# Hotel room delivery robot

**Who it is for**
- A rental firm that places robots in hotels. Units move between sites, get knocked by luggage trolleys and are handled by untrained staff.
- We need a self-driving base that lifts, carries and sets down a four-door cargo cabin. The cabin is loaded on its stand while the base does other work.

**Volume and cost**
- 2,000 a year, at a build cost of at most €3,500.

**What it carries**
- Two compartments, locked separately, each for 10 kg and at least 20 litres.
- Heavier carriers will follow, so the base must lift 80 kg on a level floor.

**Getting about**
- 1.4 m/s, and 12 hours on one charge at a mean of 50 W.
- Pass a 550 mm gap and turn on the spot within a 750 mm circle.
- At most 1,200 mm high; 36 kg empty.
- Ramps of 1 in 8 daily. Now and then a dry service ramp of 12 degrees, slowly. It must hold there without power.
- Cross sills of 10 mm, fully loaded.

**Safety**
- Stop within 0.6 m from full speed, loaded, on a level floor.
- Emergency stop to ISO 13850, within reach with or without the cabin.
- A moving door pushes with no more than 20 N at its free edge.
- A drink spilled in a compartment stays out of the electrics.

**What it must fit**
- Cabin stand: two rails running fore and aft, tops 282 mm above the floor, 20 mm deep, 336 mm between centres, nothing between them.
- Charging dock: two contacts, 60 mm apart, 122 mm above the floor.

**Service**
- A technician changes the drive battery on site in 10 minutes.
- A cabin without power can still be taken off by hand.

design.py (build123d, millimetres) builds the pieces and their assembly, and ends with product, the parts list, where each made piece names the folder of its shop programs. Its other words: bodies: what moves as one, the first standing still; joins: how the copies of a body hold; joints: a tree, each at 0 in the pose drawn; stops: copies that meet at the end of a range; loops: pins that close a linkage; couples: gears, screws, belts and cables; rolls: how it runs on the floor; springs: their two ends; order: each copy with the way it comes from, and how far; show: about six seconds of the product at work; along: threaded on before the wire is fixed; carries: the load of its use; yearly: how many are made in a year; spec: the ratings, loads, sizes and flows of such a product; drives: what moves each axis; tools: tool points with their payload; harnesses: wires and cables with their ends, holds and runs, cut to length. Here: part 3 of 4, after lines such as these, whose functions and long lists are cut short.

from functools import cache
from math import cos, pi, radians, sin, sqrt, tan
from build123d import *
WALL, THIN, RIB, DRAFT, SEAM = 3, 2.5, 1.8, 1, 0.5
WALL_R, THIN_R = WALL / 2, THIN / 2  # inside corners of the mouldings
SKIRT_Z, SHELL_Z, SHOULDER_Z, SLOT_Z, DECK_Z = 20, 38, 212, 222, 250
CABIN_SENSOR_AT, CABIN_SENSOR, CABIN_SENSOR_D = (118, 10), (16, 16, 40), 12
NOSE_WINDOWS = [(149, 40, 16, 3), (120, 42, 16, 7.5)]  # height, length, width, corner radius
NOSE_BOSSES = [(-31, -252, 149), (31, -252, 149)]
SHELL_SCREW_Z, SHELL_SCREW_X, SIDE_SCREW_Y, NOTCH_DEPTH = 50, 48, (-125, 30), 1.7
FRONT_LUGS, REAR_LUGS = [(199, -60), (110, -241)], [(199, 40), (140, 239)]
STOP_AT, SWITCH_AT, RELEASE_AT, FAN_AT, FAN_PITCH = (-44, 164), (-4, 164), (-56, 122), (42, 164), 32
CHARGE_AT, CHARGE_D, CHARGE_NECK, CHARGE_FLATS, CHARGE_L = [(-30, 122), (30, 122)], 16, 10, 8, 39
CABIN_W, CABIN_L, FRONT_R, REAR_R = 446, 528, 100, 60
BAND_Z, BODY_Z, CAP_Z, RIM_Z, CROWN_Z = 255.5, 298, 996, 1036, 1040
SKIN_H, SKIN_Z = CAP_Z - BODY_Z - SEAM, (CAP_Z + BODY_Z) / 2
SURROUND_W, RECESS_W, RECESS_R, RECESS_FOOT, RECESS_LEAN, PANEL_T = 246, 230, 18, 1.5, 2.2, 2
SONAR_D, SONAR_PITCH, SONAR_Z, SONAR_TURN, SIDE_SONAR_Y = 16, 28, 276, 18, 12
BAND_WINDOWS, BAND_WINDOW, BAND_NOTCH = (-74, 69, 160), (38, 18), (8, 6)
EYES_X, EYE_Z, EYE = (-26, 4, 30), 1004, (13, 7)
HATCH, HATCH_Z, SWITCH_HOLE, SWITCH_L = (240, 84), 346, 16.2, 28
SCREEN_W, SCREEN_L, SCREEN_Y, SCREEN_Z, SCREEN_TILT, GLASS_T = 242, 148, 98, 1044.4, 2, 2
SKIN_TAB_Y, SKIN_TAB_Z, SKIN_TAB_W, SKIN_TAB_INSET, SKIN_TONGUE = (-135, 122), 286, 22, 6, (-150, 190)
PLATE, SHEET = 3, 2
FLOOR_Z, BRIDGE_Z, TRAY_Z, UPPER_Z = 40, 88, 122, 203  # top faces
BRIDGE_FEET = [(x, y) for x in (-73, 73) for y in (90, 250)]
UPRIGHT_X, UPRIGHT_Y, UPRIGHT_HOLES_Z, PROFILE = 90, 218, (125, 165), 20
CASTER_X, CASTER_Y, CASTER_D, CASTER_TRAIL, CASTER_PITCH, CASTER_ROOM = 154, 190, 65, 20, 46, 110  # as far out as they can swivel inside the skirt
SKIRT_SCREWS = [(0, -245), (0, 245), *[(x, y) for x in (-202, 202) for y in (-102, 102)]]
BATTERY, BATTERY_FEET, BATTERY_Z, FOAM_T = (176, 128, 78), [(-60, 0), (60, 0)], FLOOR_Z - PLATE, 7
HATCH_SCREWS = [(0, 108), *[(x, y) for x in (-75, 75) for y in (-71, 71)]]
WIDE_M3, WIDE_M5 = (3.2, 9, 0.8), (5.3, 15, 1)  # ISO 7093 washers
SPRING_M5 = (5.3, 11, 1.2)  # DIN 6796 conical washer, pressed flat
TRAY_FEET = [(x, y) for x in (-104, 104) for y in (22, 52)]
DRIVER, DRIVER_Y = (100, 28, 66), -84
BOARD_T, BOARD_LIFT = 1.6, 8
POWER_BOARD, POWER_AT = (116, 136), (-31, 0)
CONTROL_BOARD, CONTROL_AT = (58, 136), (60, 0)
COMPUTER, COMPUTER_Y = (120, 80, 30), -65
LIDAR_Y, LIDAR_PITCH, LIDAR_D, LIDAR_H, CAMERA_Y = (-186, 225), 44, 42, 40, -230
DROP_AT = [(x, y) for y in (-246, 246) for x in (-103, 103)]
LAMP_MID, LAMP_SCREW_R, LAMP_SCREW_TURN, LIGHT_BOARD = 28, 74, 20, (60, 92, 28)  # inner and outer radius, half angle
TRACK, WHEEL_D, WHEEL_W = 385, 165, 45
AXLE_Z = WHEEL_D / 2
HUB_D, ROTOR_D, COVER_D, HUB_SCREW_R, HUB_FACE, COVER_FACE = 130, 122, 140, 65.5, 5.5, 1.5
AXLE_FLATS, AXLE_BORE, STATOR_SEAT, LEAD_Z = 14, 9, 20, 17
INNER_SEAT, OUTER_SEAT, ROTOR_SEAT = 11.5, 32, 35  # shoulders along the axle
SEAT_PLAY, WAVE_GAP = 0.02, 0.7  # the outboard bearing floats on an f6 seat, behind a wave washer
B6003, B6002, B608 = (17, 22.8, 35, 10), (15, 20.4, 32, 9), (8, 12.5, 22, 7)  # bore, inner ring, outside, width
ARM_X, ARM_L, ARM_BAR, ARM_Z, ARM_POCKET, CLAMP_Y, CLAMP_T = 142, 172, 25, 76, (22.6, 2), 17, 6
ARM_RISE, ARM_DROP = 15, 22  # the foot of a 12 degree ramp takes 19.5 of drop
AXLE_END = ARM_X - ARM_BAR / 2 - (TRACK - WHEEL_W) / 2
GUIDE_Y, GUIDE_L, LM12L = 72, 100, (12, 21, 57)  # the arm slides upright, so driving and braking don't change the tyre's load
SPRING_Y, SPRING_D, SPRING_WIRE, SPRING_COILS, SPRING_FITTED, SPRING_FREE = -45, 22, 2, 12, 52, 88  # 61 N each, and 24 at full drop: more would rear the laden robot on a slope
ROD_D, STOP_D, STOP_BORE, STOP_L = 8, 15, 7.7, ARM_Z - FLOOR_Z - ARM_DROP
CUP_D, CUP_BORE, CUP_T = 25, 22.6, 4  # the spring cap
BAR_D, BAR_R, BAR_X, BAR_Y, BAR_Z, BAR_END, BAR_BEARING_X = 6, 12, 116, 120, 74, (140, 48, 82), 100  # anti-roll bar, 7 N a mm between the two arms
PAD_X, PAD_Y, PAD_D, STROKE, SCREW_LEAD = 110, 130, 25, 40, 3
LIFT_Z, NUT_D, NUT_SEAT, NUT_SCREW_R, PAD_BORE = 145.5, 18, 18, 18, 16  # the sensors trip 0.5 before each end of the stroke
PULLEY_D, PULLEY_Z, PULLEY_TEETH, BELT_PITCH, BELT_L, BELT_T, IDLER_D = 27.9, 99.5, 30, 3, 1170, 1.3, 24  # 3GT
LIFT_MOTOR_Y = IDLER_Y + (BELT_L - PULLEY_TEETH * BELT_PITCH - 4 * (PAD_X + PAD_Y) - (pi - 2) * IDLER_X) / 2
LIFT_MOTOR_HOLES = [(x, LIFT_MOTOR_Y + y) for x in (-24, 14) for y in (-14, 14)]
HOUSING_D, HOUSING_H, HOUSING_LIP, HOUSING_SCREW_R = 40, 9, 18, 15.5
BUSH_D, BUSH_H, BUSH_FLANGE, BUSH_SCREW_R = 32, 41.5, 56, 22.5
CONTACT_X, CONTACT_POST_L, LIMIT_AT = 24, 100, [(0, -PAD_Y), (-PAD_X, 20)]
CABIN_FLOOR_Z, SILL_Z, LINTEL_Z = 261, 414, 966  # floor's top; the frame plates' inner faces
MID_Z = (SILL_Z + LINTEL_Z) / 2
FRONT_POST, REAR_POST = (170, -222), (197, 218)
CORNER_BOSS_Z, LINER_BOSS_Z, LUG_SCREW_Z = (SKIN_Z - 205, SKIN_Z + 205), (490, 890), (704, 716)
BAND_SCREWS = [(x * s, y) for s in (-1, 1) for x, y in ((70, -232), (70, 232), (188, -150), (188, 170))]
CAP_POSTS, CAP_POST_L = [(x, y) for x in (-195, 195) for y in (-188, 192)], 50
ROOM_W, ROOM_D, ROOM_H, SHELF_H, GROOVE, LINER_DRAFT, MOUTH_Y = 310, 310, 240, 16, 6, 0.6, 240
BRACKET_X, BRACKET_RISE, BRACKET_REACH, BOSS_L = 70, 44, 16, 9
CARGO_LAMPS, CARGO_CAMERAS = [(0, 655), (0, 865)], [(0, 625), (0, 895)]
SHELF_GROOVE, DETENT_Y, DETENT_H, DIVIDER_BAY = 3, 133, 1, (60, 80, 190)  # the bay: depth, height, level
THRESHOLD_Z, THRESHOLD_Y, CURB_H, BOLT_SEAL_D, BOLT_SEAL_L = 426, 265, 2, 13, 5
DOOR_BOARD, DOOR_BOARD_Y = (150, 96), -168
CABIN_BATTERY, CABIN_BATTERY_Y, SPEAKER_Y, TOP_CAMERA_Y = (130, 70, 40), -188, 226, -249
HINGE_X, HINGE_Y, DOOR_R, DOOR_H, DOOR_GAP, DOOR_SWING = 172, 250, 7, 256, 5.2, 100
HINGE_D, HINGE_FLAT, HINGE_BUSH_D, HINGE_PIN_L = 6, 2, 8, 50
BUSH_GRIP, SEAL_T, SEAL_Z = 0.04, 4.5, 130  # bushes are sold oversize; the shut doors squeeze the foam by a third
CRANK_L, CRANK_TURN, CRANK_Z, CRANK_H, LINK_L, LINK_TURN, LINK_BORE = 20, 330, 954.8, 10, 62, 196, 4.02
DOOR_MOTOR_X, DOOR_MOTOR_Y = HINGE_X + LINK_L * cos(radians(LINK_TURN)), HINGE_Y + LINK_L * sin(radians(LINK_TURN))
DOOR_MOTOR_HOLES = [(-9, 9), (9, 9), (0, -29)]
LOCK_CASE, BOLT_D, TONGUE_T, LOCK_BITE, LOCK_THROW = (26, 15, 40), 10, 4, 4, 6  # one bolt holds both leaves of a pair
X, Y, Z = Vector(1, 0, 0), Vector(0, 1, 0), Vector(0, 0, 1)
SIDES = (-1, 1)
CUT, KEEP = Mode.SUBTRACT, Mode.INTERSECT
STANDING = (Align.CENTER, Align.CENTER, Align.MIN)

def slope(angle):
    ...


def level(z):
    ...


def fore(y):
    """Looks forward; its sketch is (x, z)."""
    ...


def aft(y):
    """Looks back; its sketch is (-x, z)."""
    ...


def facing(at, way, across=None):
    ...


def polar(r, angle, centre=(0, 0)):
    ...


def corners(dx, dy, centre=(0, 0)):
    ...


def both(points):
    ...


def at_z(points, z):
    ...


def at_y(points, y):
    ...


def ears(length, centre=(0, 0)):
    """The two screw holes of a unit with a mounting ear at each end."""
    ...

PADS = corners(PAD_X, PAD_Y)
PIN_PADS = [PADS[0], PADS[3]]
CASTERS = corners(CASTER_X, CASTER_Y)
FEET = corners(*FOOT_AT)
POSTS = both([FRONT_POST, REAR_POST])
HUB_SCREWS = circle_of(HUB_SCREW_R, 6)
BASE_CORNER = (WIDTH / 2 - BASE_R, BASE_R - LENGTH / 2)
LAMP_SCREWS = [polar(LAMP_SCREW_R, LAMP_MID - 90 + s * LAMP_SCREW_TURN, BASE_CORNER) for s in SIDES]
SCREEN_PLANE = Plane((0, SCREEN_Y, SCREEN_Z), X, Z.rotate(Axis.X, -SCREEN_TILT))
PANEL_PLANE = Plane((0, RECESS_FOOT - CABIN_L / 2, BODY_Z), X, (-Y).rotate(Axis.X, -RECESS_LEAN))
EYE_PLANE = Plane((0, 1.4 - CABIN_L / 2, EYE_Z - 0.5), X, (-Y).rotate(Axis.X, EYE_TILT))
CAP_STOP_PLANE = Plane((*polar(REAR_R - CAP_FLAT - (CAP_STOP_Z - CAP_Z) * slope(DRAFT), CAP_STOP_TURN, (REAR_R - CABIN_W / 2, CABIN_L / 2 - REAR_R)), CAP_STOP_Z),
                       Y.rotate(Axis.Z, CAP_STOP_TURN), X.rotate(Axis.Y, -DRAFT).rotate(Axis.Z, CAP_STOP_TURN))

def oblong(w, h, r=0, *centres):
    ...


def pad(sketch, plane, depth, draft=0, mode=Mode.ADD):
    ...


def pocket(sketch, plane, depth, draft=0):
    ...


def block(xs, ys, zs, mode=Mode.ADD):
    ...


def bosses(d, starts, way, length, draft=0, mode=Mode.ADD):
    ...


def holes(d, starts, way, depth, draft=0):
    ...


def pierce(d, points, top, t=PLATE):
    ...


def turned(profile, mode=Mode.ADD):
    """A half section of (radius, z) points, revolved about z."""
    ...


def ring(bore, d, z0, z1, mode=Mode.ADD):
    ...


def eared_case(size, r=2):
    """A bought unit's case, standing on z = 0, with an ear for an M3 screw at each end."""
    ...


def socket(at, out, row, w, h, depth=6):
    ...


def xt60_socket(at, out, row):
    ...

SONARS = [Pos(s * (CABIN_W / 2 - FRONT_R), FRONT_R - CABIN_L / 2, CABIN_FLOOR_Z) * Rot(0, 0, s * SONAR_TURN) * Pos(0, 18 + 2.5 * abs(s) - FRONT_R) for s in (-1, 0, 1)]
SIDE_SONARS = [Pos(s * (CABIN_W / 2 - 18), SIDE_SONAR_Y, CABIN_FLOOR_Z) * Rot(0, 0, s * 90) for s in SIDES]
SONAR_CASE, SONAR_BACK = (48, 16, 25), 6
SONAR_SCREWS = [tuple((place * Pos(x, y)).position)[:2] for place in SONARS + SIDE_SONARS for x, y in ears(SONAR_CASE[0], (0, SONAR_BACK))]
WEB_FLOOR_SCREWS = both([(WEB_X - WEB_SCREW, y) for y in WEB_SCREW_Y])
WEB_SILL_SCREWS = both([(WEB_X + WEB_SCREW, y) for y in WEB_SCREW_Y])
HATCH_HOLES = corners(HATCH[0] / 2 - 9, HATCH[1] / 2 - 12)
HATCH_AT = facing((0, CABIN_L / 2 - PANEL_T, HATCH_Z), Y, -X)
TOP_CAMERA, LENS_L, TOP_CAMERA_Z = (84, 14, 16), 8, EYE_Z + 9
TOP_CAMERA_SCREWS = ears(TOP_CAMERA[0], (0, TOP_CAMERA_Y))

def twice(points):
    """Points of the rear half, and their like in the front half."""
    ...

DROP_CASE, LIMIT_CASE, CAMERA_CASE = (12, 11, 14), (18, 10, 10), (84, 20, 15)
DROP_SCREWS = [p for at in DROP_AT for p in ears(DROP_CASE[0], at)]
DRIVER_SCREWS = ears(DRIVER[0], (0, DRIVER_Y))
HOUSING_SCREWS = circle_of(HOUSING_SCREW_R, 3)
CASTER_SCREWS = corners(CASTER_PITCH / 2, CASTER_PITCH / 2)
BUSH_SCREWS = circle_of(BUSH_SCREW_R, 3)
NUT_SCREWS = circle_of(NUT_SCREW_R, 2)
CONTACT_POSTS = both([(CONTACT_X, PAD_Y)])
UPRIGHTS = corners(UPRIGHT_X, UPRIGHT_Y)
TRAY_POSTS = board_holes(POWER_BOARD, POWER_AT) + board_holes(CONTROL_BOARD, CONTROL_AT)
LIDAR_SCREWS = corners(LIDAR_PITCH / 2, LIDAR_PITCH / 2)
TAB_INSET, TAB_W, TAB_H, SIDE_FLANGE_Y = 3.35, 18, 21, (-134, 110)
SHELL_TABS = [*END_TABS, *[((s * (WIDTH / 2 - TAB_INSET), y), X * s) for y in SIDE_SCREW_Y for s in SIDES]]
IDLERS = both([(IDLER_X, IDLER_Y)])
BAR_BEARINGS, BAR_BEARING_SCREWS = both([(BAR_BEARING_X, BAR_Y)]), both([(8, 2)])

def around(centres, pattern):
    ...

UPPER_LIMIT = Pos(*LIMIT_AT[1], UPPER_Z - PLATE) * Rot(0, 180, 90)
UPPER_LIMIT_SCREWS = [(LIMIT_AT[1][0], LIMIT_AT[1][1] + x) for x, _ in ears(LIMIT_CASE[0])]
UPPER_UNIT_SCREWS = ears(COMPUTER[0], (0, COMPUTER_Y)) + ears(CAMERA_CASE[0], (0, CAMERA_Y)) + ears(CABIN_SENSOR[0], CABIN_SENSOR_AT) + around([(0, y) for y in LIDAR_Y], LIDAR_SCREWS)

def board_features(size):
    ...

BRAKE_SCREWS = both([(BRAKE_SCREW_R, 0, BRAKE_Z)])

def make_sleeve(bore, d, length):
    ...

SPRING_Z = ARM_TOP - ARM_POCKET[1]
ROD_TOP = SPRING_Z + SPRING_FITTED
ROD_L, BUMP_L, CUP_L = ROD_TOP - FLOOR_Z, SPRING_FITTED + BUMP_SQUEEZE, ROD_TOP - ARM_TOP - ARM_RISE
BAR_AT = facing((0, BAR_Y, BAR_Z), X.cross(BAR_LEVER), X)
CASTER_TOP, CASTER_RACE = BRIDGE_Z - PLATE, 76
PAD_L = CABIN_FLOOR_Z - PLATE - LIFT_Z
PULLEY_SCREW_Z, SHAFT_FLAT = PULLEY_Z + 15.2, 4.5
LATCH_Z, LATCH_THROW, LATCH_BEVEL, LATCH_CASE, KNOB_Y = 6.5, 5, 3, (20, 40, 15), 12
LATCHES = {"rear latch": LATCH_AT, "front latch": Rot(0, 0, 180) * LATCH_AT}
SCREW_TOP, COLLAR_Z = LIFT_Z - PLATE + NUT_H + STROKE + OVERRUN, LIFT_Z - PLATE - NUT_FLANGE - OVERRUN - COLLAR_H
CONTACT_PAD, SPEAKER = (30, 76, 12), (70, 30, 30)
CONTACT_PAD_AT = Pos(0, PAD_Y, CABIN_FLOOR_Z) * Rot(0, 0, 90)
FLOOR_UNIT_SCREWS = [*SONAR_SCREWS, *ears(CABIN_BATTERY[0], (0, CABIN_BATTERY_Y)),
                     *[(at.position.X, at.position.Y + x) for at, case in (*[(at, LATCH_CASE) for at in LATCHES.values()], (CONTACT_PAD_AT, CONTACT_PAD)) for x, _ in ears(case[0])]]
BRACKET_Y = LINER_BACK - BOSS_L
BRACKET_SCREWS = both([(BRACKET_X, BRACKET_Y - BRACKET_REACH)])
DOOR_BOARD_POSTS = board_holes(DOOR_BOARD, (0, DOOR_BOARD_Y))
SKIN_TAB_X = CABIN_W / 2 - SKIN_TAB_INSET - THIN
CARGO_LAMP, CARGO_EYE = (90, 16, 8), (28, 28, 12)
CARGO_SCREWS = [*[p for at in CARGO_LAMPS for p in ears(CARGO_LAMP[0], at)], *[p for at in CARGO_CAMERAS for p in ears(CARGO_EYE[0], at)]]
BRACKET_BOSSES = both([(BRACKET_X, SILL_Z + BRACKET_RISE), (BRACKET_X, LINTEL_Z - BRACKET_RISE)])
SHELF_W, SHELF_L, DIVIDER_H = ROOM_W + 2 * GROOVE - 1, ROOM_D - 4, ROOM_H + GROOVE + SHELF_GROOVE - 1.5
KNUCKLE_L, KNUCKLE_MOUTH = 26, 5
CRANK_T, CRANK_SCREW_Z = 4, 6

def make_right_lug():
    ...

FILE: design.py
def make_left_lug():
    with BuildPart() as p:
        mirror(make_right_lug(), Plane.YZ)
    return p.part


def make_door_motor():
    with BuildPart() as p:
        pad(oblong(32, 48, 3, (0, -10)), level(0), 25)
        bosses(24.4, [(0, -34, 12.6)], -Y, 38)
        holes(6.1, [(0, 0, 0)], Z, 14)
        holes(3, at_z(DOOR_MOTOR_HOLES, 0), Z, 7)
    return p.part


def make_door_shaft():
    with BuildPart() as p:
        bosses(HINGE_D, [(0, 0, -14)], Z, 28)
        block((-HINGE_FLAT, -HINGE_D), (-HINGE_D, HINGE_D), (-14, CRANK_Z + CRANK_H - LINTEL_Z - PLATE), CUT)
    return p.part


def make_unit(size, *sockets):
    with BuildPart() as p:
        eared_case(size)
        for s in sockets:
            socket(*s)
    return p.part


def make_battery():
    with BuildPart() as p:
        pad(oblong(*BATTERY[:2], 6), level(0), BATTERY[2])
        bosses(12, at_z(BATTERY_FEET, 0), -Z, SHEET)
        xt60_socket(*BATTERY_SOCKET)
    return p.part


def make_wheel_driver():
    with BuildPart() as p:
        add(make_unit(DRIVER, *DRIVER_SOCKETS.values()))
        xt60_socket(*DRIVER_SUPPLY)
    return p.part


def make_battery_pad():
    with BuildPart() as p:
        pad(oblong(16, 80, 3), level(0), FOAM_T)
    return p.part


BATTERY_SOCKET = ((-17, BATTERY[1] / 2 + 1, 45), Y, X)
DRIVER_SUPPLY = ((-28, 0, DRIVER[2] + 1), Z, X)
DRIVER_SOCKETS = {"can": ((28, 0, DRIVER[2]), Z, X, 10.2, 4.9), **{f"motor {s}": ((s * DRIVER[0] / 2, 0, 44), X * s, Z, 22.6, 10, 9) for s in SIDES}}
COMPUTER_SOCKETS = {"camera": ((38, -40, 8), -Y, X, 12.4, 6.9, 7), "front": ((0, -40, 8), -Y, X, 10.2, 4.9), "rear": ((50, 40, 8), Y, X, 10.2, 4.9),
                    "power": ((-30, 40, 10), Y, X, 7.8, 6.1), "can": ((20, 40, 10), Y, X, 8.2, 4.9)}
CAMERA_SOCKET = ((33, CAMERA_CASE[1] / 2, 8), Y, X, 12.4, 6.9, 7)
ANTENNAS = [(-COMPUTER[0] / 2, COMPUTER_Y + y, UPPER_Z + 20) for y in (-30, 14, 30)]


def make_computer():
    with BuildPart() as p:
        add(make_unit(COMPUTER, *COMPUTER_SOCKETS.values()))
        pocket(oblong(4, COMPUTER[1], 0, *[(8 * k, 0) for k in range(-6, 7)]), level(COMPUTER[2]), -7)  # cooling fins
        holes(6, [(x, y - COMPUTER_Y, z - UPPER_Z) for x, y, z in ANTENNAS], X, 7)
    return p.part


def make_antenna():
    with BuildPart() as p:
        turned([(0, -5), (3, -5), (3, 0), (4.5, 0), (4.5, 12), (3.5, 50), (0, 50)])
    return p.part


def make_cabin_sensor():
    """It looks up through the deck: it sees a cabin that sits even on the pins' tops, but not one on its stand."""
    with BuildPart() as p:
        eared_case(CABIN_SENSOR)
        bosses(CABIN_SENSOR_D, [(0, 0, 0)], Z, DECK_Z - UPPER_Z)
    return p.part


def make_lidar():
    r = LIDAR_D / 2
    with BuildPart() as p:
        pad(oblong(LIDAR_PITCH + 9, LIDAR_PITCH + 9, 4), level(0), PLATE)
        turned([(0, 0), (25, 0), (25, 15), (r, 15), (r, 27), (r - 1, 27), (r - 1, 35), (r, 35), (r, LIDAR_H - 2), (r - 2, LIDAR_H), (0, LIDAR_H)])
        pierce(3.4, LIDAR_SCREWS, PLATE)
    return p.part


def make_depth_camera():
    with BuildPart() as p:
        eared_case(CAMERA_CASE)
        pad(oblong(67, 10, 3.5, (0, 8)), fore(-CAMERA_CASE[1] / 2), THIN)
        socket(*CAMERA_SOCKET)
    return p.part


TOP_CAMERA_SOCKET = (EYE_PLANE.from_local_coords((25, -TOP_CAMERA[1] / 2, -LENS_L - 12)), -EYE_PLANE.y_dir, X, 6.6, 4.6)


def make_top_camera():
    """It looks down, and sees the floor from half a metre ahead."""
    with BuildPart() as p:
        pad(oblong(*TOP_CAMERA[:2], 2), EYE_PLANE.offset(-LENS_L), -TOP_CAMERA[2])
        pad(oblong(EYE[0] - 2, 4, 1.9, *[(x, 0) for x in EYES_X]), EYE_PLANE, -LENS_L)
        pad(oblong(TOP_CAMERA[0] + 16, 10, 2, (0, TOP_CAMERA_Y)), level(TOP_CAMERA_Z), -PLATE)
        pierce(3.4, TOP_CAMERA_SCREWS, TOP_CAMERA_Z)
        socket(*TOP_CAMERA_SOCKET)
    return p.part


def make_nose_sensor():
    y, z = NOSE_BOSSES[0][1:]
    with BuildPart() as p:
        pad(oblong(48, 54, 3, (0, 135)), aft(y - 9), 16)
        pad(oblong(70, 10, 2, (0, z)), aft(y), PLATE)
        holes(3.4, NOSE_BOSSES, Y, PLATE)
        for height, length, width, r in NOSE_WINDOWS:
            pad(oblong(length - 0.6, width - 0.6, r - 0.3, (0, height)), fore(y - 9), 3.5)
    return p.part

def make_sonar(windows=()):
    """Two transducers on a case; the side units have a range finder behind each of these windows too."""
    z = SONAR_Z - CABIN_FLOOR_Z
    with BuildPart() as p:
        with Locations((0, SONAR_BACK)):
            add(make_unit(SONAR_CASE))
        bosses(SONAR_D + 2, both([(SONAR_PITCH / 2, 0, z)]), -Y, 14.3)
        if windows:
            block((min(windows) - 12, max(windows) + 12), (-4, -1.5), (7, 23))
            pad(oblong(24, 14, 2, *[(x, z) for x in windows]), fore(-4), 8)
    return p.part


def make_side_sensor(side):
    return make_sonar([side * (y - SIDE_SONAR_Y) for y in BAND_WINDOWS])


def make_cargo_lamp():
    with BuildPart() as p:
        eared_case(CARGO_LAMP)
        pad(oblong(CARGO_LAMP[0] - 10, 10, 4.5), level(0), -BOSS_L - WALL)
    return p.part


def make_cargo_camera():
    with BuildPart() as p:
        eared_case(CARGO_EYE)
        bosses(14, [(0, 0, 0)], -Z, BOSS_L + WALL)
    return p.part


def make_screen():
    with BuildPart() as p:
        pad(oblong(SCREEN_W, SCREEN_L, 4), level(0), -GLASS_T)
        pad(oblong(SCREEN_W - 12, SCREEN_L - 12, 1), level(0), -7)
    return p.part


SCREEN_SOCKETS = {"power": ((75, -20, 7), X, Y, 12.7, 6.1), "screen": ((0, 48, 7), Y, X, 16.5, 4.9), "speaker": ((45, 48, 7), Y, X, 6.2, 4.9),
                  "upper cargo": ((-75, 20, 7), -X, Y, 6.6, 4.6), "lower cargo": ((-75, 0, 7), -X, Y, 6.6, 4.6), "camera": ((25, 10, 14), Z, X, 6.6, 4.6)}


def make_screen_computer():
    with BuildPart() as p:
        board_features(DOOR_BOARD)
        pad(oblong(DOOR_BOARD[0], DOOR_BOARD[1] - 22), level(0), 14)
        pad(oblong(DOOR_BOARD[0] - 30, DOOR_BOARD[1]), level(0), 14)
        for s in SCREEN_SOCKETS.values():
            socket(*s)
    return p.part


def make_panel_switch(d, head, rise, depth):
    with BuildPart() as p:
        turned([(0, -depth), (d / 2 - 1, -depth), (d / 2 - 1, -12), (d / 2, -12), (d / 2, 0), (d / 2 + 2, 0), (d / 2 + 2, rise / 4), (d / 2 - 2, rise / 4),
                (d / 2 - 2, rise / 2), (head / 2, rise * 0.55), (head / 2, rise * 0.85), (head / 2 - 3, rise), (0, rise)])
    return p.part


def make_key_switch():
    with BuildPart() as p:
        turned([(0, -SWITCH_L), (7, -SWITCH_L), (7, -12), (8, -12), (8, 0), (9.5, 0), (9.5, 2), (8.5, 3), (0, 3)])
        socket((0, 0, 3), Z, X, 7, 1.5, 12)
    return p.part


def make_fan():
    with BuildPart() as p:
        pad(oblong(40, 40, 3), level(0), 10)
        pierce(38, [(0, 0)], 10, 10)
        Cylinder(10, 10, align=STANDING)
        with Locations((0, 0, 5)), PolarLocations(14.3, 7):
            Box(10, 0.8, 7, rotation=(35, 0, 0))
        pierce(2.3, corners(FAN_PITCH / 2, FAN_PITCH / 2), 10, 10)
    return p.part


def make_fan_guard():
    with BuildPart() as p:
        pad(oblong(40, 40, 3), level(0), THIN)
        for bore in (10, 20, 30):
            ring(bore, bore + 7, 0, THIN, CUT)
        pad(oblong(39, 1.5) + oblong(1.5, 39), level(0), THIN)
        holes(38, [(0, 0, 0)], Z, 1)
        pierce(3.4, corners(FAN_PITCH / 2, FAN_PITCH / 2), THIN)
    return p.part


def make_tie_mount():
    with BuildPart() as p:
        pad(oblong(16, 16, 2), level(0), 1.5)
        pad(oblong(9, 5), level(0), 5)
        block((-2.5, 2.5), (-3, 3), (1.5, 3.5), CUT)
    return p.part


# ---- Standard fasteners
HEADS = {"ISO7380": (1.9, 0.55), "ISO4762": (1.68, 1), "TAPPING": (1.9, 0.83)}  # across and high, in diameters


def make_screw(size):
    kind, thread = size.split()
    d, length = map(float, thread.lstrip("M").split("x"))
    r, (across, high) = d / 2, [d * v for v in HEADS[kind]]
    tip = [(0.1 * d, -length), (r, 0.8 * d - length)] if kind == "TAPPING" else [(0.38 * d, -length), (r, 0.12 * d - length)]
    crown = [(across / 2, 0.9 * high), (0.45 * across, high)] if kind == "ISO4762" else [(across / 2, 0.2 * high), (0.42 * across, 0.55 * high), (0.23 * across, high)]
    with BuildPart() as p:
        turned([(0, -length), *tip, (r, 0), (across / 2, 0), *crown, (0, high)])
        with BuildSketch(level(high)):
            RegularPolygon(0.36 * d, 6)
        extrude(amount=-0.6 * high, mode=CUT)
    return p.part


def make_shoulder_screw(d, length, thread, thread_l, head, head_h):
    with BuildPart() as p:
        turned([(0, -length - thread_l), (thread / 2, -length - thread_l), (thread / 2, -length), (d / 2 - 0.015, -length), (d / 2 - 0.015, 0), (head / 2, 0), (head / 2, head_h), (0, head_h)])
        with BuildSketch(level(head_h)):
            RegularPolygon(0.38 * thread, 6)
        extrude(amount=-0.6 * head_h, mode=CUT)
    return p.part


def make_pin(d, z0, z1):
    with BuildPart() as p:
        bosses(d, [(0, 0, z0)], Z, z1 - z0)
        chamfer(p.edges().filter_by(GeomType.CIRCLE), d / 10)
    return p.part


def make_nut(d, flats, high, collar=0):
    with BuildPart() as p:
        with BuildSketch():
            RegularPolygon(flats / 2, 6, major_radius=False)
        extrude(amount=high)
        Cylinder(0.45 * flats, high + collar, align=STANDING)
        holes(d, [(0, 0, 0)], Z, high + collar)
    return p.part


def make_clinch_nut():
    with BuildPart() as p:
        ring(4, 7.9, 0, 2)
        ring(4, 5.4, -0.9, 0)
    return p.part


def make_cap_post():
    with BuildPart() as p:
        with BuildSketch():
            RegularPolygon(4, 6, major_radius=False)
        extrude(amount=CAP_POST_L)
        bosses(4, [(0, 0, CAP_POST_L)], Z, 6)
        holes(4, [(0, 0, 0)], Z, 10)
    return p.part


def make_spring():
    return make_sleeve(SPRING_D - 2 * SPRING_WIRE, SPRING_D, SPRING_FITTED)


def make_rubber_stop():
    return make_sleeve(STOP_BORE, STOP_D, STOP_L)


def make_bump_spring():
    return make_sleeve(STOP_BORE, STOP_D, BUMP_L)


def make_insert():
    with BuildPart() as p:
        ring(4, 5, -6, 0)
    return p.part


# ---- Where each copy stands, the body it moves with, and the order of assembly
PLACES, BODIES, JOINS, JOINTS, COUPLES, STOPS, LOOPS, DRIVES, SPRINGS, ROLLING = {}, {"base": []}, [], [], [], [], [], [], [], []
# Machine screws, set screws and the locating pins go in with medium thread locker, unless they have a nylon-insert nut.
SCREW_SIZES = ["ISO7380 M3x6", "ISO7380 M3x8", "ISO7380 M3x12", "ISO7380 M4x10", "ISO7380 M5x12", "ISO7380 M5x16", "ISO7380 M5x30", "ISO4762 M6x20",
               "TAPPING 2.9x9.5", "TAPPING 3.5x9.5", "TAPPING 3.5x30"]
M3x6, M3x8, M3x12, M4x10, M5x12, M5x16, M5x30, M6x20, ST29, ST35, ST35_LONG = SCREW_NAMES = [
    ("Tapping screw " if "TAPPING" in size else "Screw ") + size.split()[1] for size in SCREW_SIZES]
HERE, ABOUT = Pos(), Rot(0, 0, 180)
SIDE_NAME, ROW_NAME = {-1: "left", 1: "right"}, {-1: "lower", 1: "upper"}
LOCKS = {up: row + " lock" for up, row in ROW_NAME.items()}


def place(piece, where=HERE, body="base"):
    """Adds one copy of a piece or several, and gives their names."""
    known, where = PLACES.setdefault(piece, []), where if isinstance(where, list) else [where]
    names = [f"{piece}-{len(known) + k + 1}" for k in range(len(where))]
    known += where
    BODIES.setdefault(body, []).extend(names)
    return names


def step(names, way=Z, travel=60):
    return {"put": names, "from": [round(v, 6) for v in Vector(way)], "travel": travel}


def put(piece, where=HERE, way=Z, travel=60, body="base", join=None):
    """A step that brings new copies; join is (how, to which copy or copies)."""
    names = place(piece, where, body)
    if join:
        others = join[1] if isinstance(join[1], list) else [join[1]] * len(names)
        JOINS.extend([name, other, join[0]] for name, other in zip(names, others))
    return step(names, way, travel)


def screws(piece, points, way=Z, body="base", frame=HERE):
    """A step that drives screws whose heads bear at these points and look that way."""
    where = [frame * facing(p, way) for p in points]
    return put(piece, where, Plane(where[0]).z_dir, float(piece.rpartition("x")[2]) + 2, body)


def group(name, steps, way=Z, travel=250):
    return [{"group": name, "steps": steps}, step(["@" + name], way, travel)]


def hinge(name, on, at, axis, **more):
    JOINTS.append({"name": name, "type": "hinge", "on": on, "moves": name, "at": list(at), "axis": list(axis), **more})


def slide(name, on, at, axis, **more):
    JOINTS.append({"name": name, "type": "slide", "on": on, "moves": name, "at": list(at), "axis": list(axis), **more})


def spots(points, z):
    return [Pos(x, y, z) for x, y in points]


def bolts(points, under, top):
    return [screws(M5x16, at_z(points, under), -Z), put("Lock nut M5", spots(points, top), travel=12)]


def overturned(z):
    return Pos(0, 0, 2 * z) * Rot(0, 180, 0)


def bridge_steps(end):
    """A bridge with its uprights, lift screws and casters; the rear one has the lift motor."""
    frame, half, name = (ABOUT, slice(0, 2), "front") if end < 0 else (HERE, slice(2, 4), "rear")
    steps = [put("Caster bridge", frame), put("Upright", [frame * p for p in spots(UPRIGHTS[2:], BRIDGE_Z)]), screws(M5x12, at_z(UPRIGHTS[half], CASTER_TOP), -Z)]
    for x, y in PADS[half]:
        k, at = PADS.index((x, y)) + 1, Pos(x, y, BRIDGE_Z)
        body = f"lift screw {k}"
        housing = [put("Bearing housing", at * frame), step(place("Lift bearing outer", at) + place("Lift bearing inner", at, body), -Z)]
        JOINS.append([f"Lift bearing outer-{k}", f"Bearing housing-{k}", "press"])
        spindle = [step(place("Lead screw", Pos(x, y), body) + place("Lead nut", Pos(x, y, LIFT_Z - PLATE), "lift")),
                   put("Stop collar", Pos(x, y, COLLAR_Z), -Z, 70, body, ("clamp", f"Lead screw-{k}")),
                   put("Wide washer M5", Pos(x, y, SCREW_TOP), body=body), screws(M5x12, [(x, y, SCREW_TOP + WIDE_M5[2])], Z, body),
                   put("Pulley", Pos(x, y, PULLEY_Z), -Z, body=body), put("Set screw M4", facing((x + SHAFT_FLAT + 5, y, PULLEY_SCREW_Z), X), X, 8, body)]
        steps += [*group(f"lift bearing {k}", housing, travel=30), screws(M3x12, at_z(HOUSING_SCREWS, HOUSING_H), frame=at * frame), *group(f"spindle {k}", spindle, travel=40),
                  put("Washer M5", Pos(x, y, BRIDGE_Z - 1), -Z, 10, body), screws(M5x12, [(x, y, BRIDGE_Z - 1)], -Z, body)]
        hinge(body, "base", (x, y, BRIDGE_Z + 3), Z)
        COUPLES.append({"follows": body, "drive": "lift", "ratio": -360 / SCREW_LEAD, "between": [f"Lead screw-{k}", f"Lead nut-{k}"], "unit": True})
    for x, y in CASTERS[half]:
        fork = f"{name} {SIDE_NAME[x / abs(x)]} caster"
        wheel, axle = fork + " wheel", (x, y + CASTER_TRAIL, CASTER_D / 2)
        unit = place("Caster plate", Pos(x, y)) + place("Caster fork", Pos(x, y), fork) + place("Caster wheel", facing(axle, X), wheel)
        steps += [step(unit, -Z), *bolts(around([(x, y)], CASTER_SCREWS), CASTER_TOP - THIN, BRIDGE_Z)]
        hinge(fork, "base", (x, y, CASTER_RACE), Z)
        hinge(wheel, fork, axle, X)
        ROLLING.append([wheel, unit[2]])
    if end > 0:
        body = "lift motor"
        steps += [step(place("Lift motor") + place("Lift motor shaft", Pos(0, LIFT_MOTOR_Y), body), -Z), screws(M4x10, at_z(LIFT_MOTOR_HOLES, BRIDGE_Z)),
                  put("Pulley", Pos(0, LIFT_MOTOR_Y, PULLEY_Z), body=body), put("Set screw M4", facing((SHAFT_FLAT + 5, LIFT_MOTOR_Y, PULLEY_SCREW_Z), X), X, 8, body)]
        hinge(body, "base", (0, LIFT_MOTOR_Y, CASTER_TOP - 10), Z)
        COUPLES.append({"follows": body, "drive": "lift screw 4", "between": ["Pulley-5", "Pulley-4"], "belt": "Belt-1"})
        for k, (x, y) in enumerate(IDLERS, 1):
            steps += [step(place("Idler stud", Pos(x, y)) + place("Idler", Pos(x, y, PULLEY_Z), f"idler {k}")), screws(M5x12, [(x, y, CASTER_TOP)], -Z)]
            hinge(f"idler {k}", "base", (x, y, PULLEY_Z + 6), Z)
            COUPLES.append({"follows": f"idler {k}", "drive": "lift screw 4", "between": [f"Idler-{k}", "Pulley-4"], "belt": "Belt-1", "crossed": True})  # it runs on the belt's back
    return [*group(name + " bridge", steps), *bolts([(x, end * y) for x, y in BRIDGE_FEET], FLOOR_Z - PLATE, FLOOR_Z + PLATE)]


def wheel_frame(s):
    return facing((s * (TRACK - WHEEL_W) / 2, 0, AXLE_Z), X * s, Y * s)


def wheel_steps(s):
    """One hub motor with its brake, clamped in its arm. Its bearings are sealed, with C3 clearance."""
    k, out, x, frame = (s + 3) // 2, X * s, s * ARM_X, wheel_frame(s)
    arm, wheel, guides = f"{SIDE_NAME[s]} arm", f"{SIDE_NAME[s]} wheel", [(x, t * GUIDE_Y) for t in SIDES]
    inboard, outboard, clamp_z = frame * Pos(0, 0, INNER_SEAT - B6003[3]), frame * Pos(0, 0, OUTER_SEAT), AXLE_Z - AXLE_FLATS / 2 - CLAMP_T
    stator = [put("Axle", frame, body=arm), put("Key", frame, -Z, 10, arm, ("glue", f"Axle-{k}")), put("Stator", frame, out, body=arm, join=("press", f"Axle-{k}"))]
    for mouth in (frame * facing((0, STATOR_SEAT / 2, LEAD_Z), Y), frame * facing((0, 0, AXLE_END), -Z)):
        stator.append(put("Grommet", mouth, Plane(mouth).z_dir, 8, arm, ("press", f"Axle-{k}")))
    stator.append(put("Wave washer", frame * Pos(0, 0, OUTER_SEAT - WAVE_GAP), out, 15, arm))
    cover = [put("Hub cover", frame, body=wheel), step(place("Inboard bearing outer", inboard, wheel) + place("Inboard bearing inner", inboard, arm), out),
             put("Encoder ring", frame * Pos(0, 0, HUB_FACE - 1), out, body=wheel, join=("glue", f"Hub cover-{k}"))]
    motor = [put("Hub", frame, body=wheel), put("Tyre", frame, out, body=wheel, join=("glue", f"Hub-{k}")), put("Rotor", frame, -out, body=wheel, join=("glue", f"Hub-{k}")),
             step(place("Outboard bearing outer", outboard, wheel) + place("Outboard bearing inner", outboard, arm), -out),
             *group(f"stator {k}", stator, -out, 80), *group(f"cover {k}", cover, -out, 60), screws(M3x12, at_z(HUB_SCREWS, COVER_FACE), -Z, wheel, frame)]
    JOINS.extend([f"{a}-{k}", f"{b}-{k}", "press"] for a, b in (("Inboard bearing outer", "Hub cover"), ("Outboard bearing outer", "Hub"), ("Inboard bearing inner", "Axle")))
    leg = [put("Cross arm", Pos(x, 0), body=arm), put("Ball bush", spots(guides, FLOOR_Z + ARM_DROP + 2), body=arm, join=("glue", f"Cross arm-{k}")),
           put("Hinge bush", facing((x - s * ARM_BAR / 2, *BAR_END[1:]), -out), -out, 10, arm, ("press", f"Cross arm-{k}")),
           step(place("Brake", frame, arm) + place("Brake disc", frame, wheel), out, 20), screws(M5x30, [Vector(p) - Z * ARM_BAR for p in BRAKE_SCREWS], -Z, arm, frame),
           *group(f"hub motor {k}", motor, out, 40), put("Axle clamp", Pos(x, 0, clamp_z), -out, 30, arm), screws(M6x20, [(x, t * CLAMP_Y, clamp_z) for t in SIDES], -Z, arm)]
    slide(arm, "base", (x, GUIDE_Y, ARM_Z + ARM_BAR / 2), Z, range=[-ARM_DROP, ARM_RISE])
    hinge(wheel, arm, (s * TRACK / 2, 0, AXLE_Z), X)
    STOPS.extend({"joint": arm, "at": at, "between": [f"Cross arm-{k}", f"{stop}-{k}"]} for at, stop in ((-ARM_DROP, "Rubber stop"), (ARM_RISE, "Spring cap")))
    for spring in ("Spring", "Bump spring"):  # a dropping arm leaves the rubber spring behind
        SPRINGS.append({"copy": f"{spring}-{k}", "from": ["base", [x, SPRING_Y, ROD_TOP]], "to": [arm, [x, SPRING_Y, SPRING_Z]]})
    DRIVES.append({"joint": wheel, "by": [f"Stator-{k}", f"Rotor-{k}"], "rated": 6, "peak": 15, "speed": 972, "brake": True})
    ROLLING.append([wheel, f"Tyre-{k}"])
    return leg


def suspension_steps():
    """Both arms go onto the anti-roll bar's ends, and together down their guide shafts; a spring presses each one down."""
    guides, rods = corners(ARM_X, GUIDE_Y), both([(ARM_X, SPRING_Y)])
    legs = [put("Anti-roll bar", BAR_AT), *group("leg 1", wheel_steps(-1), -X, 40), *group("leg 2", wheel_steps(1), X, 40)]
    left, right = both([BAR_END])
    SPRINGS.append({"copy": "Anti-roll bar-1", "from": ["left arm", list(left)], "to": ["right arm", list(right)]})
    return [put("Guide shaft", spots(guides, FLOOR_Z)), screws(M6x20, at_z(guides, FLOOR_Z - PLATE), -Z), *group("legs", legs),  # the shafts' screws are tightened with the arms on
            put("Bar bearing", spots(BAR_BEARINGS, FLOOR_Z), Y, 20), screws(M3x6, at_z(around(BAR_BEARINGS, BAR_BEARING_SCREWS), FLOOR_Z + PLATE)),
            *[put("Rubber stop", Pos(*at, FLOOR_Z), X * -s, 30) for s, at in zip(SIDES, rods)], put("Tie rod", spots(rods, FLOOR_Z), travel=100), screws(M5x12, at_z(rods, FLOOR_Z - PLATE), -Z),
            put("Bump spring", spots(rods, SPRING_Z), join=("press", ["Tie rod-1", "Tie rod-2"])), put("Spring", spots(rods, SPRING_Z)),
            put("Spring cap", spots(rods, ROD_TOP)), screws(M5x12, at_z(rods, ROD_TOP + CUP_T))]


def tray_steps():
    under, board_z, limit = TRAY_Z - SHEET, TRAY_Z - SHEET + BOARD_LIFT, ears(LIMIT_CASE[0], LIMIT_AT[0])
    tray = [put("Battery tray"), put("Standoff", spots(TRAY_POSTS + limit, under), -Z, 15, join=("press", "Battery tray-1")),
            put("Battery pad", spots(both([(75, 0)]), under - FOAM_T), -Z, 90, join=("glue", "Battery tray-1")),
            put("Power board", Pos(*POWER_AT, board_z)), put("Control board", Pos(*CONTROL_AT, board_z)), screws(M3x6, at_z(TRAY_POSTS, board_z + BOARD_T)),
            put("Lift sensor", Pos(*LIMIT_AT[0], board_z)), screws(M3x8, at_z(limit, board_z + PLATE))]
    return [put("Wheel driver", Pos(0, DRIVER_Y, FLOOR_Z)), put("Drop sensor", spots(DROP_AT, FLOOR_Z)),
            screws(M3x6, at_z(DRIVER_SCREWS + DROP_SCREWS, FLOOR_Z + PLATE)), *group("tray", tray), screws(M3x6, at_z(TRAY_FEET, FLOOR_Z + SHEET)),
            *group("battery", [put("Battery hatch"), put("Battery", Pos(0, 0, BATTERY_Z))], -Z, 100), screws(M3x6, at_z(HATCH_SCREWS, BATTERY_Z - SHEET), -Z)]


def lift_steps():
    body, top = "lift", LIFT_Z + CONTACT_POST_L
    frame = [put("Lift frame", body=body), put("Contact post", spots(CONTACT_POSTS, LIFT_Z), body=body), screws(M5x12, at_z(CONTACT_POSTS, LIFT_Z - PLATE), -Z, body),
             put("Contact block", Pos(0, PAD_Y, top), body=body), screws(M5x12, at_z(CONTACT_POSTS, top + PLATE), Z, body)]
    slide(body, "base", (PAD_X, PAD_Y, UPPER_Z + BUSH_H / 2), Z, range=[0, STROKE])
    DRIVES.append({"joint": body, "by": ["Lift motor-1", "Lift motor shaft-1"], "rated": 1000, "peak": 1600, "speed": 10})
    return [*group("lift frame", frame, travel=80), put("Wide washer M3", spots(around(PADS, NUT_SCREWS), LIFT_Z), body=body), screws(M3x8, at_z(around(PADS, NUT_SCREWS), LIFT_Z + WIDE_M3[2]), Z, body),
            put("Lift pad", spots(PADS, LIFT_Z), body=body, join=("glue", [f"Lead nut-{k + 1}" for k in range(4)])),
            *[put(pin, Pos(*at, LIFT_Z + PAD_L), body=body) for pin, at in zip(("Locating pin", "Keying pin"), PIN_PADS)]]


def panel_steps():
    y, fan_holes = UPRIGHT_Y + PROFILE / 2, corners(FAN_PITCH / 2, FAN_PITCH / 2, FAN_AT)
    neck = y - WAVE_GAP
    service = [put("Service panel"), put("Charge contact", [facing(p, Y, X) for p in at_y(CHARGE_AT, neck)], Y),
               *[put(washer, [facing(p, -Y, X) for p in at_y(CHARGE_AT, face)], -Y) for washer, face in (("Contact washer", y), ("Wide washer M5", neck), ("Spring washer M5", neck - WIDE_M5[2]))],
               screws(M5x12, at_y(CHARGE_AT, neck - WIDE_M5[2] - SPRING_M5[2]), -Y),
               put("Fan", facing(*at_y([FAN_AT], y), -Y, X), -Y), screws(ST29, at_y(fan_holes[::3], y + THIN), Y),
               put("Fan guard", facing(*at_y([FAN_AT], y - 10), -Y, X), -Y), screws(ST29, at_y(fan_holes[1:3], y - 10 - THIN), -Y)]
    for piece, nut, (x, z) in (("Stop button", "Stop button nut", STOP_AT), ("Main switch", "Main switch nut", SWITCH_AT), ("Release switch", "Main switch nut", RELEASE_AT)):
        service += [put(piece, facing((x, y + THIN, z), Y), Y), put(nut, facing((x, y, z), -Y), -Y)]
    nose = [put("Nose insert"), put("Nose sensor", way=Y), screws(ST29, [Vector(p) + Y * PLATE for p in NOSE_BOSSES], Y)]
    return [*group("service panel", service, Y, 80), screws(ST35, both([(UPRIGHT_X, y + THIN, z) for z in UPRIGHT_HOLES_Z]), Y),
            *group("nose", nose, -Y, 60), screws(ST35, both([(UPRIGHT_X, -y - THIN, UPRIGHT_HOLES_Z[1])]), -Y)]


LIGHT_Z = UPPER_Z - PLATE - THIN
LIGHTS = [turn * Pos(s * BASE_CORNER[0], BASE_CORNER[1], LIGHT_Z) * Rot(0, 0, s * LAMP_MID) * Rot(180, 0, 0) for turn in (HERE, ABOUT) for s in SIDES]


def upper_steps():
    under = UPPER_Z - PLATE
    plate = [put("Upper plate"), put("Right diffuser", [HERE, ABOUT], -Z), put("Left diffuser", [HERE, ABOUT], -Z), put("Light board", LIGHTS, -Z),
             screws(M3x8, at_z(twice(both(LAMP_SCREWS)), LIGHT_Z - BOARD_T), -Z), put("Lift sensor", UPPER_LIMIT, -Z), screws(M3x6, at_z(UPPER_LIMIT_SCREWS, under - PLATE), -Z)]
    return [*group("upper plate", plate, travel=120), screws(M5x12, at_z(UPRIGHTS, UPPER_Z)), put("Guide bush", spots(PADS, UPPER_Z), travel=90),
            put("Wide washer M3", spots(around(PADS, BUSH_SCREWS), UPPER_Z + PLATE)), screws(M3x8, at_z(around(PADS, BUSH_SCREWS), UPPER_Z + PLATE + WIDE_M3[2])),
            put("Computer", Pos(0, COMPUTER_Y, UPPER_Z)), put("Depth camera", Pos(0, CAMERA_Y, UPPER_Z), Y, 20), put("Cabin sensor", Pos(*CABIN_SENSOR_AT, UPPER_Z)),
            put("Lidar", [Pos(0, y, UPPER_Z) for y in LIDAR_Y]), put("Safety mat", Pos(0, LIDAR_Y[0], UPPER_Z), join=("glue", "Lidar-1")),
            screws(M3x6, at_z(UPPER_UNIT_SCREWS, UPPER_Z + PLATE)), put("Antenna", [facing(p, -X) for p in ANTENNAS], -X, 20)]


def cover_steps():
    under = FLOOR_Z - PLATE - WALL - WIDE_M3[2]
    return [put("Skirt", way=-Z), put("Wide washer M3", spots(SKIRT_SCREWS, under), -Z), screws(M3x8, at_z(SKIRT_SCREWS, under), -Z),
            put("Front shell", way=-Y, travel=300), put("Rear shell", way=Y, travel=300),
            *[screws(M3x6, [Vector(*at, SHELL_SCREW_Z) + way * (TAB_INSET - NOTCH_DEPTH) for at, out in SHELL_TABS if out == way], way) for way in (-Y, Y, -X, X)],
            *group("deck", [put("Deck cover"), put("Wiper", spots(PADS, UPPER_Z + BUSH_H), -Z, join=("glue", "Deck cover-1")), put("Safety edge", join=("glue", "Deck cover-1"))], travel=80),
            screws(ST29, at_z(both(FRONT_LUGS), SLOT_Z) + at_z(both(REAR_LUGS), DECK_Z))]


def door_steps(s, up):
    """The steps for a leaf's drive, the leaf and its pin; s is its side, up is 1 for the upper row and -1 for the lower."""
    door = f"{ROW_NAME[up]} {SIDE_NAME[s]} door"
    crank, link, way, k = door + " crank", door + " link", Z * up, len(PLACES.get("Door leaf", [])) + 1

    def at(point, z, turn=0):
        return facing((s * point[0], point[1], MID_Z + up * (z - MID_Z)), way, (s * cos(radians(turn)), sin(radians(turn)), 0))

    axes = [(HINGE_X, HINGE_Y), (DOOR_MOTOR_X, DOOR_MOTOR_Y)]
    tips, link_z, foot = [polar(CRANK_L, CRANK_TURN, a) for a in axes], CRANK_Z + CRANK_T, MID_Z + DOOR_GAP / 2
    motor = facing(at(axes[1], LINTEL_Z + PLATE).position, way, X * up)
    hung = facing(at(axes[0], foot + DOOR_H / 2).position, Z * s, X * s)
    leaf = [put("Door leaf", hung, body=door), put("Door lining", hung * aft(-DOOR_R).location, -Y, 10, door, ("glue", f"Door leaf-{k}")),
            put("Hinge bush", facing(at(axes[0], foot + 0.1).position, -way), -way, 10, door, ("press", f"Door leaf-{k}"))]
    linkage = [put("Link", at(tips[0], link_z + 0.1, LINK_TURN), body=link)]
    for body, axis, tip in zip((door, crank), axes, tips):
        linkage += [put("Crank", at(axis, CRANK_Z, CRANK_TURN), -way, 20, body), put("Link screw", at(tip, link_z + 3.2), way, 10, body)]
    hinge(door, "cabin", at(axes[0], LINTEL_Z).position, Z * -s, range=[0, DOOR_SWING], after={LOCKS[up]: LOCK_THROW})
    hinge(crank, "cabin", motor.position, Z * -s)
    hinge(link, door, at(tips[0], link_z + 1.6).position, Z * -s)
    LOOPS.append({"between": [link, crank], "at": list(at(tips[1], link_z + 1.6).position), "axis": list(Z)})
    DRIVES.append({"joint": door, "by": [f"Door motor-{k}", f"Door motor shaft-{k}"], "rated": 1, "peak": 1.5, "speed": 45})
    grubs = [at(axis, CRANK_Z, CRANK_TURN) * facing((-HINGE_FLAT - 4, 0, CRANK_SCREW_Z), -X) for axis in axes]
    early = [step(place("Door motor", motor, "cabin") + place("Door motor shaft", at(axes[1], LINTEL_Z + PLATE, CRANK_TURN), crank), way, 30),
             screws(M3x8, at_z(DOOR_MOTOR_HOLES, -PLATE), -Z, "cabin", motor),
             put("Hinge bush", facing(at(axes[0], LINTEL_Z).position, -way), -way, 10, "cabin", ("press", f"Frame plate-{(up + 3) // 2}")),
             *group(link + "age", linkage, -way, 20), put("Set screw M3", grubs[1], Plane(grubs[1]).z_dir, 6, crank)]
    late = [put("Hinge pin", at(axes[0], foot + DOOR_H - KNUCKLE_L, CRANK_TURN), way, 55, door, ("press", f"Door leaf-{k}")),  # a push fit: the flat turns the leaf, the hole's floor and the set screw keep the pin in
            put("Set screw M3", grubs[0], Plane(grubs[0]).z_dir, 6, door)]
    return early, group(door + " leaf", leaf, way, 20), late


def lock_steps(up):
    """A spring shoots the bolt into both leaves of a row; the solenoid or a key draws it."""
    name, k, way = LOCKS[up], (up + 3) // 2, Z * up
    at = facing((0, HINGE_Y, MID_Z + up * (LINTEL_Z + PLATE - MID_Z)), way, X * up)
    slide(name, "cabin", at.position, way, range=[0, LOCK_THROW])
    DRIVES.append({"joint": name, "by": [f"Door lock-{k}", f"Lock bolt-{k}"], "rated": 5, "peak": 10, "speed": 50})
    return [{"put": place("Door lock", at, "cabin") + place("Lock bolt", at, name), "path": [[0, 0, 30 * up], [0, 60, 0]]}, screws(M3x6, at_z(ears(LOCK_CASE[0]), PLATE), Z, "cabin", at)]

def cabin_steps():
    body, top, floor = "cabin", LINTEL_Z + PLATE, CABIN_FLOOR_Z
    doors = {(s, up): door_steps(s, up) for up in SIDES for s in SIDES}

    def add(piece, where=HERE, way=Z, travel=60, join=None):
        return put(piece, where, way, travel, body, join)

    def fix(piece, points, way=Z, frame=HERE):
        return screws(piece, points, way, body, frame)

    def through(post, levels):
        end = post[1] / abs(post[1])
        rows = [fix(ST35_LONG, [(s * post[0], post[1] - end * PROFILE / 2, z) for z in levels], Y * -end)["put"] for s in SIDES]
        return [{"put": row, "path": [[0, -70 * end, 0], [80 * s, 0, 0]]} for s, row in zip(SIDES, rows)]

    def frame_plate(up, frame, under, board):
        plate = f"Frame plate-{(up + 3) // 2}"
        return [add("Frame plate", frame), add("Standoff", spots(DOOR_BOARD_POSTS, under), -Z, 15, ("press", plate)), *doors[-1, up][0], *doors[1, up][0],
                add("Liner bracket", frame, Z * -up), fix(M3x6, at_z(BRACKET_SCREWS, SHEET), frame=frame),
                add(board, Pos(0, DOOR_BOARD_Y, under + BOARD_LIFT)), fix(M3x6, at_z(DOOR_BOARD_POSTS, under + BOARD_LIFT + BOARD_T))]

    steps = [add("Cabin floor"), add("Parking foot", spots(FEET, floor - PLATE), -Z), fix(M3x6, at_z(FEET, floor - 2 * PLATE), -Z),
             add("Sonar", SONARS), add("Left side sensor", SIDE_SONARS[0]), add("Side sensor", SIDE_SONARS[1]),
             add("Cabin battery", Pos(0, CABIN_BATTERY_Y, floor)), add("Contact pad", CONTACT_PAD_AT),
             *[step(place("Latch", at, body) + place("Latch bolt", at, name)) for name, at in LATCHES.items()], fix(M3x6, at_z(FLOOR_UNIT_SCREWS, floor + PLATE))]
    for k, turn in enumerate((ABOUT, HERE)):
        press = ("press", f"Plinth web-{k + 1}")
        steps += group(f"web {k + 1}", [add("Plinth web", turn), add("Clinch nut", spots(WEB_FLOOR_SCREWS[k::2], floor + SHEET), Z, 10, press),
                                        add("Clinch nut", [facing(p, -Z) for p in at_z(WEB_SILL_SCREWS[k::2], SILL_Z - PLATE - SHEET)], -Z, 10, press)], travel=60)
    sill = [*frame_plate(-1, Pos(0, 0, SILL_Z), SILL_Z - PLATE, "Door board"), add("Post", spots(POSTS, SILL_Z)), fix(M5x12, at_z(POSTS, SILL_Z - PLATE), -Z)]
    lintel = [*frame_plate(1, overturned(LINTEL_Z / 2), LINTEL_Z, "Screen computer"), add("Speaker", Pos(0, SPEAKER_Y, top)), fix(M3x6, at_z(ears(SPEAKER[0], (0, SPEAKER_Y)), top + PLATE))]
    liner = [add("Liner"), add("Cargo lamp", [facing(p, -Y, X) for p in at_y(CARGO_LAMPS, BRACKET_Y)], -Y), add("Cargo camera", [facing(p, -Y, X) for p in at_y(CARGO_CAMERAS, BRACKET_Y)], -Y),
             fix(ST29, at_y(CARGO_SCREWS, BRACKET_Y - PLATE), -Y), add("Bolt seal", Pos(0, HINGE_Y, THRESHOLD_Z + THIN - 0.1), Z, 10, ("press", "Liner-1"))]
    shelf_at = Pos(0, MOUTH_Y - ROOM_D, MID_Z - SHELF_H / 2) * Rot(-LINER_DRAFT, 0, 0) * Pos(0, SHELF_L / 2 + WALL_R)
    shelf = [add("Shelf", shelf_at, join=("rests", "Liner-1")), add("Divider", shelf_at * facing((-WALL / 2, 0, SHELF_H - SHELF_GROOVE), X, Y), join=("rests", "Shelf-1"))]
    steps += [fix(M4x10, at_z(WEB_FLOOR_SCREWS, floor - PLATE), -Z), *group("sill", sill, travel=60), fix(M4x10, at_z(WEB_SILL_SCREWS, SILL_Z)),
              *group("lintel", lintel, travel=80), fix(M5x12, at_z(POSTS, top)), add("Left rail", way=-X), add("Right rail", way=X),
              *[fix(ST35, both([(x, y - end * (PROFILE / 2 + PLATE), z) for z in LUG_SCREW_Z]), Y * -end) for (x, y), end in zip((FRONT_POST, REAR_POST), SIDES)],
              *group("liner", liner, Y, 380), *through(REAR_POST, LINER_BOSS_Z),
              fix(ST35, at_y(BRACKET_BOSSES, BRACKET_Y - SHEET), -Y), *group("shelf", shelf, Y, 340), add("Door seal", [facing((0, MOUTH_Y, MID_Z + s * SEAL_Z), Y, X * -s) for s in SIDES], Y, join=("glue", "Liner-1"))]
    for s, lug in ((-1, "Left lug"), (1, "Right lug")):
        steps += group(lug, [add(lug), add("Middle pin", Pos(s * HINGE_X, HINGE_Y, MID_Z - 7), join=("press", lug + "-1")), *doors[s, -1][1], *doors[s, 1][1]], Y, 40)
    steps += [fix(ST35, both([(REAR_POST[0], REAR_POST[1] + PROFILE / 2 + PLATE, z) for z in LUG_SCREW_Z]), Y), *[s for *_, late in doors.values() for s in late],
              *lock_steps(-1), *lock_steps(1)]
    cap = [add("Cap"), add("Insert", [facing(p, -Z) for p in at_z(CAP_POSTS, top + CAP_POST_L)], -Z, 30, ("press", "Cap-1")), add("Cap post", spots(CAP_POSTS, top), -Z),  # the inserts are knurled and set in hot
           add("Screen", SCREEN_PLANE.location, join=("glue", "Cap-1")), {"put": place("Top camera", body=body), "path": [[0, 6, 0], [0, 0, -40]]},
           fix(ST29, at_z(TOP_CAMERA_SCREWS, TOP_CAMERA_Z - PLATE), -Z), add("Top stop button", CAP_STOP_PLANE.location, CAP_STOP_PLANE.z_dir),
           add("Main switch nut", facing(CAP_STOP_PLANE.offset(-WALL).origin, -CAP_STOP_PLANE.z_dir), -CAP_STOP_PLANE.z_dir, 35)]
    front = [add("Front surround"), add("Front panel", PANEL_PLANE.location * Pos(0, SKIN_Z - BODY_Z + 0.3, -PANEL_T), -Y, join=("glue", "Front surround-1"))]
    band = [add("Band")]
    for s in SIDES:
        out, x = (X * s).rotate(Axis.Y, s * DRAFT), s * (CABIN_W / 2 - WALL - (BODY_Z - SONAR_Z) * slope(DRAFT))
        band.append(add("Band window", [facing((x, y, SONAR_Z), out, Y) for y in BAND_WINDOWS], X * -s, 20, ("glue", "Band-1")))
    slide(body, "lift", (PAD_X, PAD_Y, floor), Z, range=[0, STROKE], lifts_off=True, after=dict.fromkeys(LATCHES, LATCH_THROW))
    for k, (name, at) in enumerate(LATCHES.items(), 1):
        slide(name, body, at.position + Z * (LATCH_Z - PLATE), X * (-1) ** k, range=[0, LATCH_THROW])
        DRIVES.append({"joint": name, "by": [f"Latch-{k}", f"Latch bolt-{k}"], "rated": 5, "peak": 10, "speed": 50})
    return steps + [*group("cap", cap, travel=80), fix(M4x10, at_z(CAP_POSTS, LINTEL_Z), -Z), *group("front", front, -Y, 60), *through(FRONT_POST, LINER_BOSS_Z),
                    add("Corner cover", [HERE, overturned(SKIN_Z)], -Y, 100), *through(FRONT_POST, CORNER_BOSS_Z), add("Rear surround", way=Y), *through(REAR_POST, CORNER_BOSS_Z),
                    add("Service hatch", HATCH_AT, Y), fix(ST29, at_z(HATCH_HOLES, PANEL_T), frame=HATCH_AT),
                    *[{"put": place(skin, body=body), "path": [[0.3 * s, 0, -7], [60 * s, 0, 0]]} for s, skin in ((-1, "Left skin"), (1, "Right skin"))],
                    *[fix(M3x6, [(s * (SKIN_TAB_X + THIN), y, SKIN_TAB_Z) for y in SKIN_TAB_Y], X * s) for s in SIDES],
                    *group("band", band, -Z, 60), add("Wide washer M3", spots(BAND_SCREWS, BAND_Z - WIDE_M3[2]), -Z), fix(M3x8, at_z(BAND_SCREWS, BAND_Z - WIDE_M3[2]), -Z)]


# ---- Wiring
# 25.2 V: battery and 20 A fuse. The dock charges it through two diodes and a 10 A fuse, flat or switched off too; the diodes and a bleeder keep the contacts dead.
# Drives: 15 A fuse and stop relay A to the lift bridge (2 A), then stop relay B to the wheel driver (2 x 6 A). A 10 ohm resistor charges both before A closes.
# Each relay has its own transistor and the rail behind it is sensed, so a welded contact is found at every start.
# Brakes: 2 A fuse behind relay A, and a relay of their own, which closes only once the driver holds the wheels.
# The key switch frees them for pushing and drops the main relay; it draws from stop loop A, so either stop button or the main switch sets them again.
# The safety edge and the mat on the front lidar each hold the lift's DOWN line low.
# Main relay: 3 A fuse and a switch that the seat pin turns on to the cabin's contacts; 12 V for the computer (3 A fuse; it feeds lidars and depth camera) and for fan and corner lights (1 A fuse);
# 5 V, 2 A fuse: control board, lift encoder, lift, cabin, drop and nose sensors.
# Two stop loops run from the main switch through both stop buttons, B also through both latches' bolt contacts. When one opens, the driver brakes at 2 m/s2
# (loop B is its quick-stop input), and capacitors let stop and brake relays fall after about 1 s: a category 1 stop, which keeps the casters down.
# With no cabin seated, loop A is bridged for the lift; loop B, for the wheels, only while the lift is down and the cabin sensor sees the deck clear.
# Cabin, 21.6 V pack, 3 A fuse and a relay that the base's feed pulls in: 12 V, 2 A fuse: screen computer, screen, cameras and cargo lamps; 5 V, 2 A fuse: range sensors
# and door end sensors; through two stop relays: four door bridges (0.25 A each), two locks and two latches (0.2 A each).
# The cabin's pack feeds these relays through the top button's third contact, so that a parked cabin opens too; on a live base, loop A must be closed as well.
# The wheel driver reads the hub motors' Hall sensors and encoders. One CAN bus joins computer, control board, wheel driver, door board and screen computer.
PINS = {kind: nets.split() for kind, nets in {
    "battery": "GND BAT", "drive": "GND DRIVE", "charge": "GND CHARGE", "panel": "KEY RUN ON RUN LOOP_A RUN LOOP_B STOP_A BRAKE", "cabin": "CABIN GND CANH CANL OUT_A OUT_B IN_A IN_B SEAT",
    "link": "GND +5V +12V LAMP CANH CANL LIFT_REV LIFT_FWD LIFT_A LIFT_B DOCK_SENSE V_SENSE MID_SENSE DRIVE_SENSE A_EN B_EN PRE_EN BRAKE_EN BARE SEAT STOP_A STOP_B GND BRAKE",
    "hub": "U V W +5V GND HALL_U HALL_V HALL_W ENC_A ENC_B", "motor": "{0}_M1 {0}_M2 +5V GND {0}_A {0}_B", "switch": "+5V GND {0}",
    "12 V": "+12V GND", "lamp": "+12V LAMP", "can": "CANH CANL GND", "serial": "+5V GND TX RX", "bus": "+5V GND BUS_A BUS_B", "usb": "+5V DM DP GND",
    "pack": "CABIN PACK GND", "bolt": "MOTION {0}", "head": "OUT_A IN_A OUT_B TOP_B +24V OWN_STOP MOTION UPPER_LOCK", "screen": "+12V GND CANH CANL", "speaker": "SPK_P SPK_N",
    "computer": "+12V_PC GND", "brake": "BRAKE GND", "edge": "{0} GND", "driver": "CANH CANL GND STOP_B", "latch": "MOTION LATCH BOLTS {0}"}.items()}
HARNESSES, MOUNT_STEPS = [], {}
MOUNT_RISE = 7.6  # from the face under a tie mount to the cable's middle
POWER, CONTROL, DOORS = "Power board-1", "Control board-1", "Door board-1"
TRAY, UPPER, FLOOR, TOP, LINER = "Battery tray-1", "Upper plate-1", "Cabin floor-1", "Frame plate-2", "Liner-1"


def header(board, number):
    return {"board": board, "ref": f"J{number}", "keyed": "by its label and length"}


def lead(on, at, out, by="lead", **more):
    return {"on": on, "by": by, "at": list(at), "out": list(out), **more}


def plug(on, origin, mouth, by, **more):
    at, out, row = mouth[:3]
    return lead(on, Vector(origin) + Vector(at), out, by, row=list(row), **more)


def tie(on, at, along):
    return {"tie": on, "at": list(at), "along": list(along)}
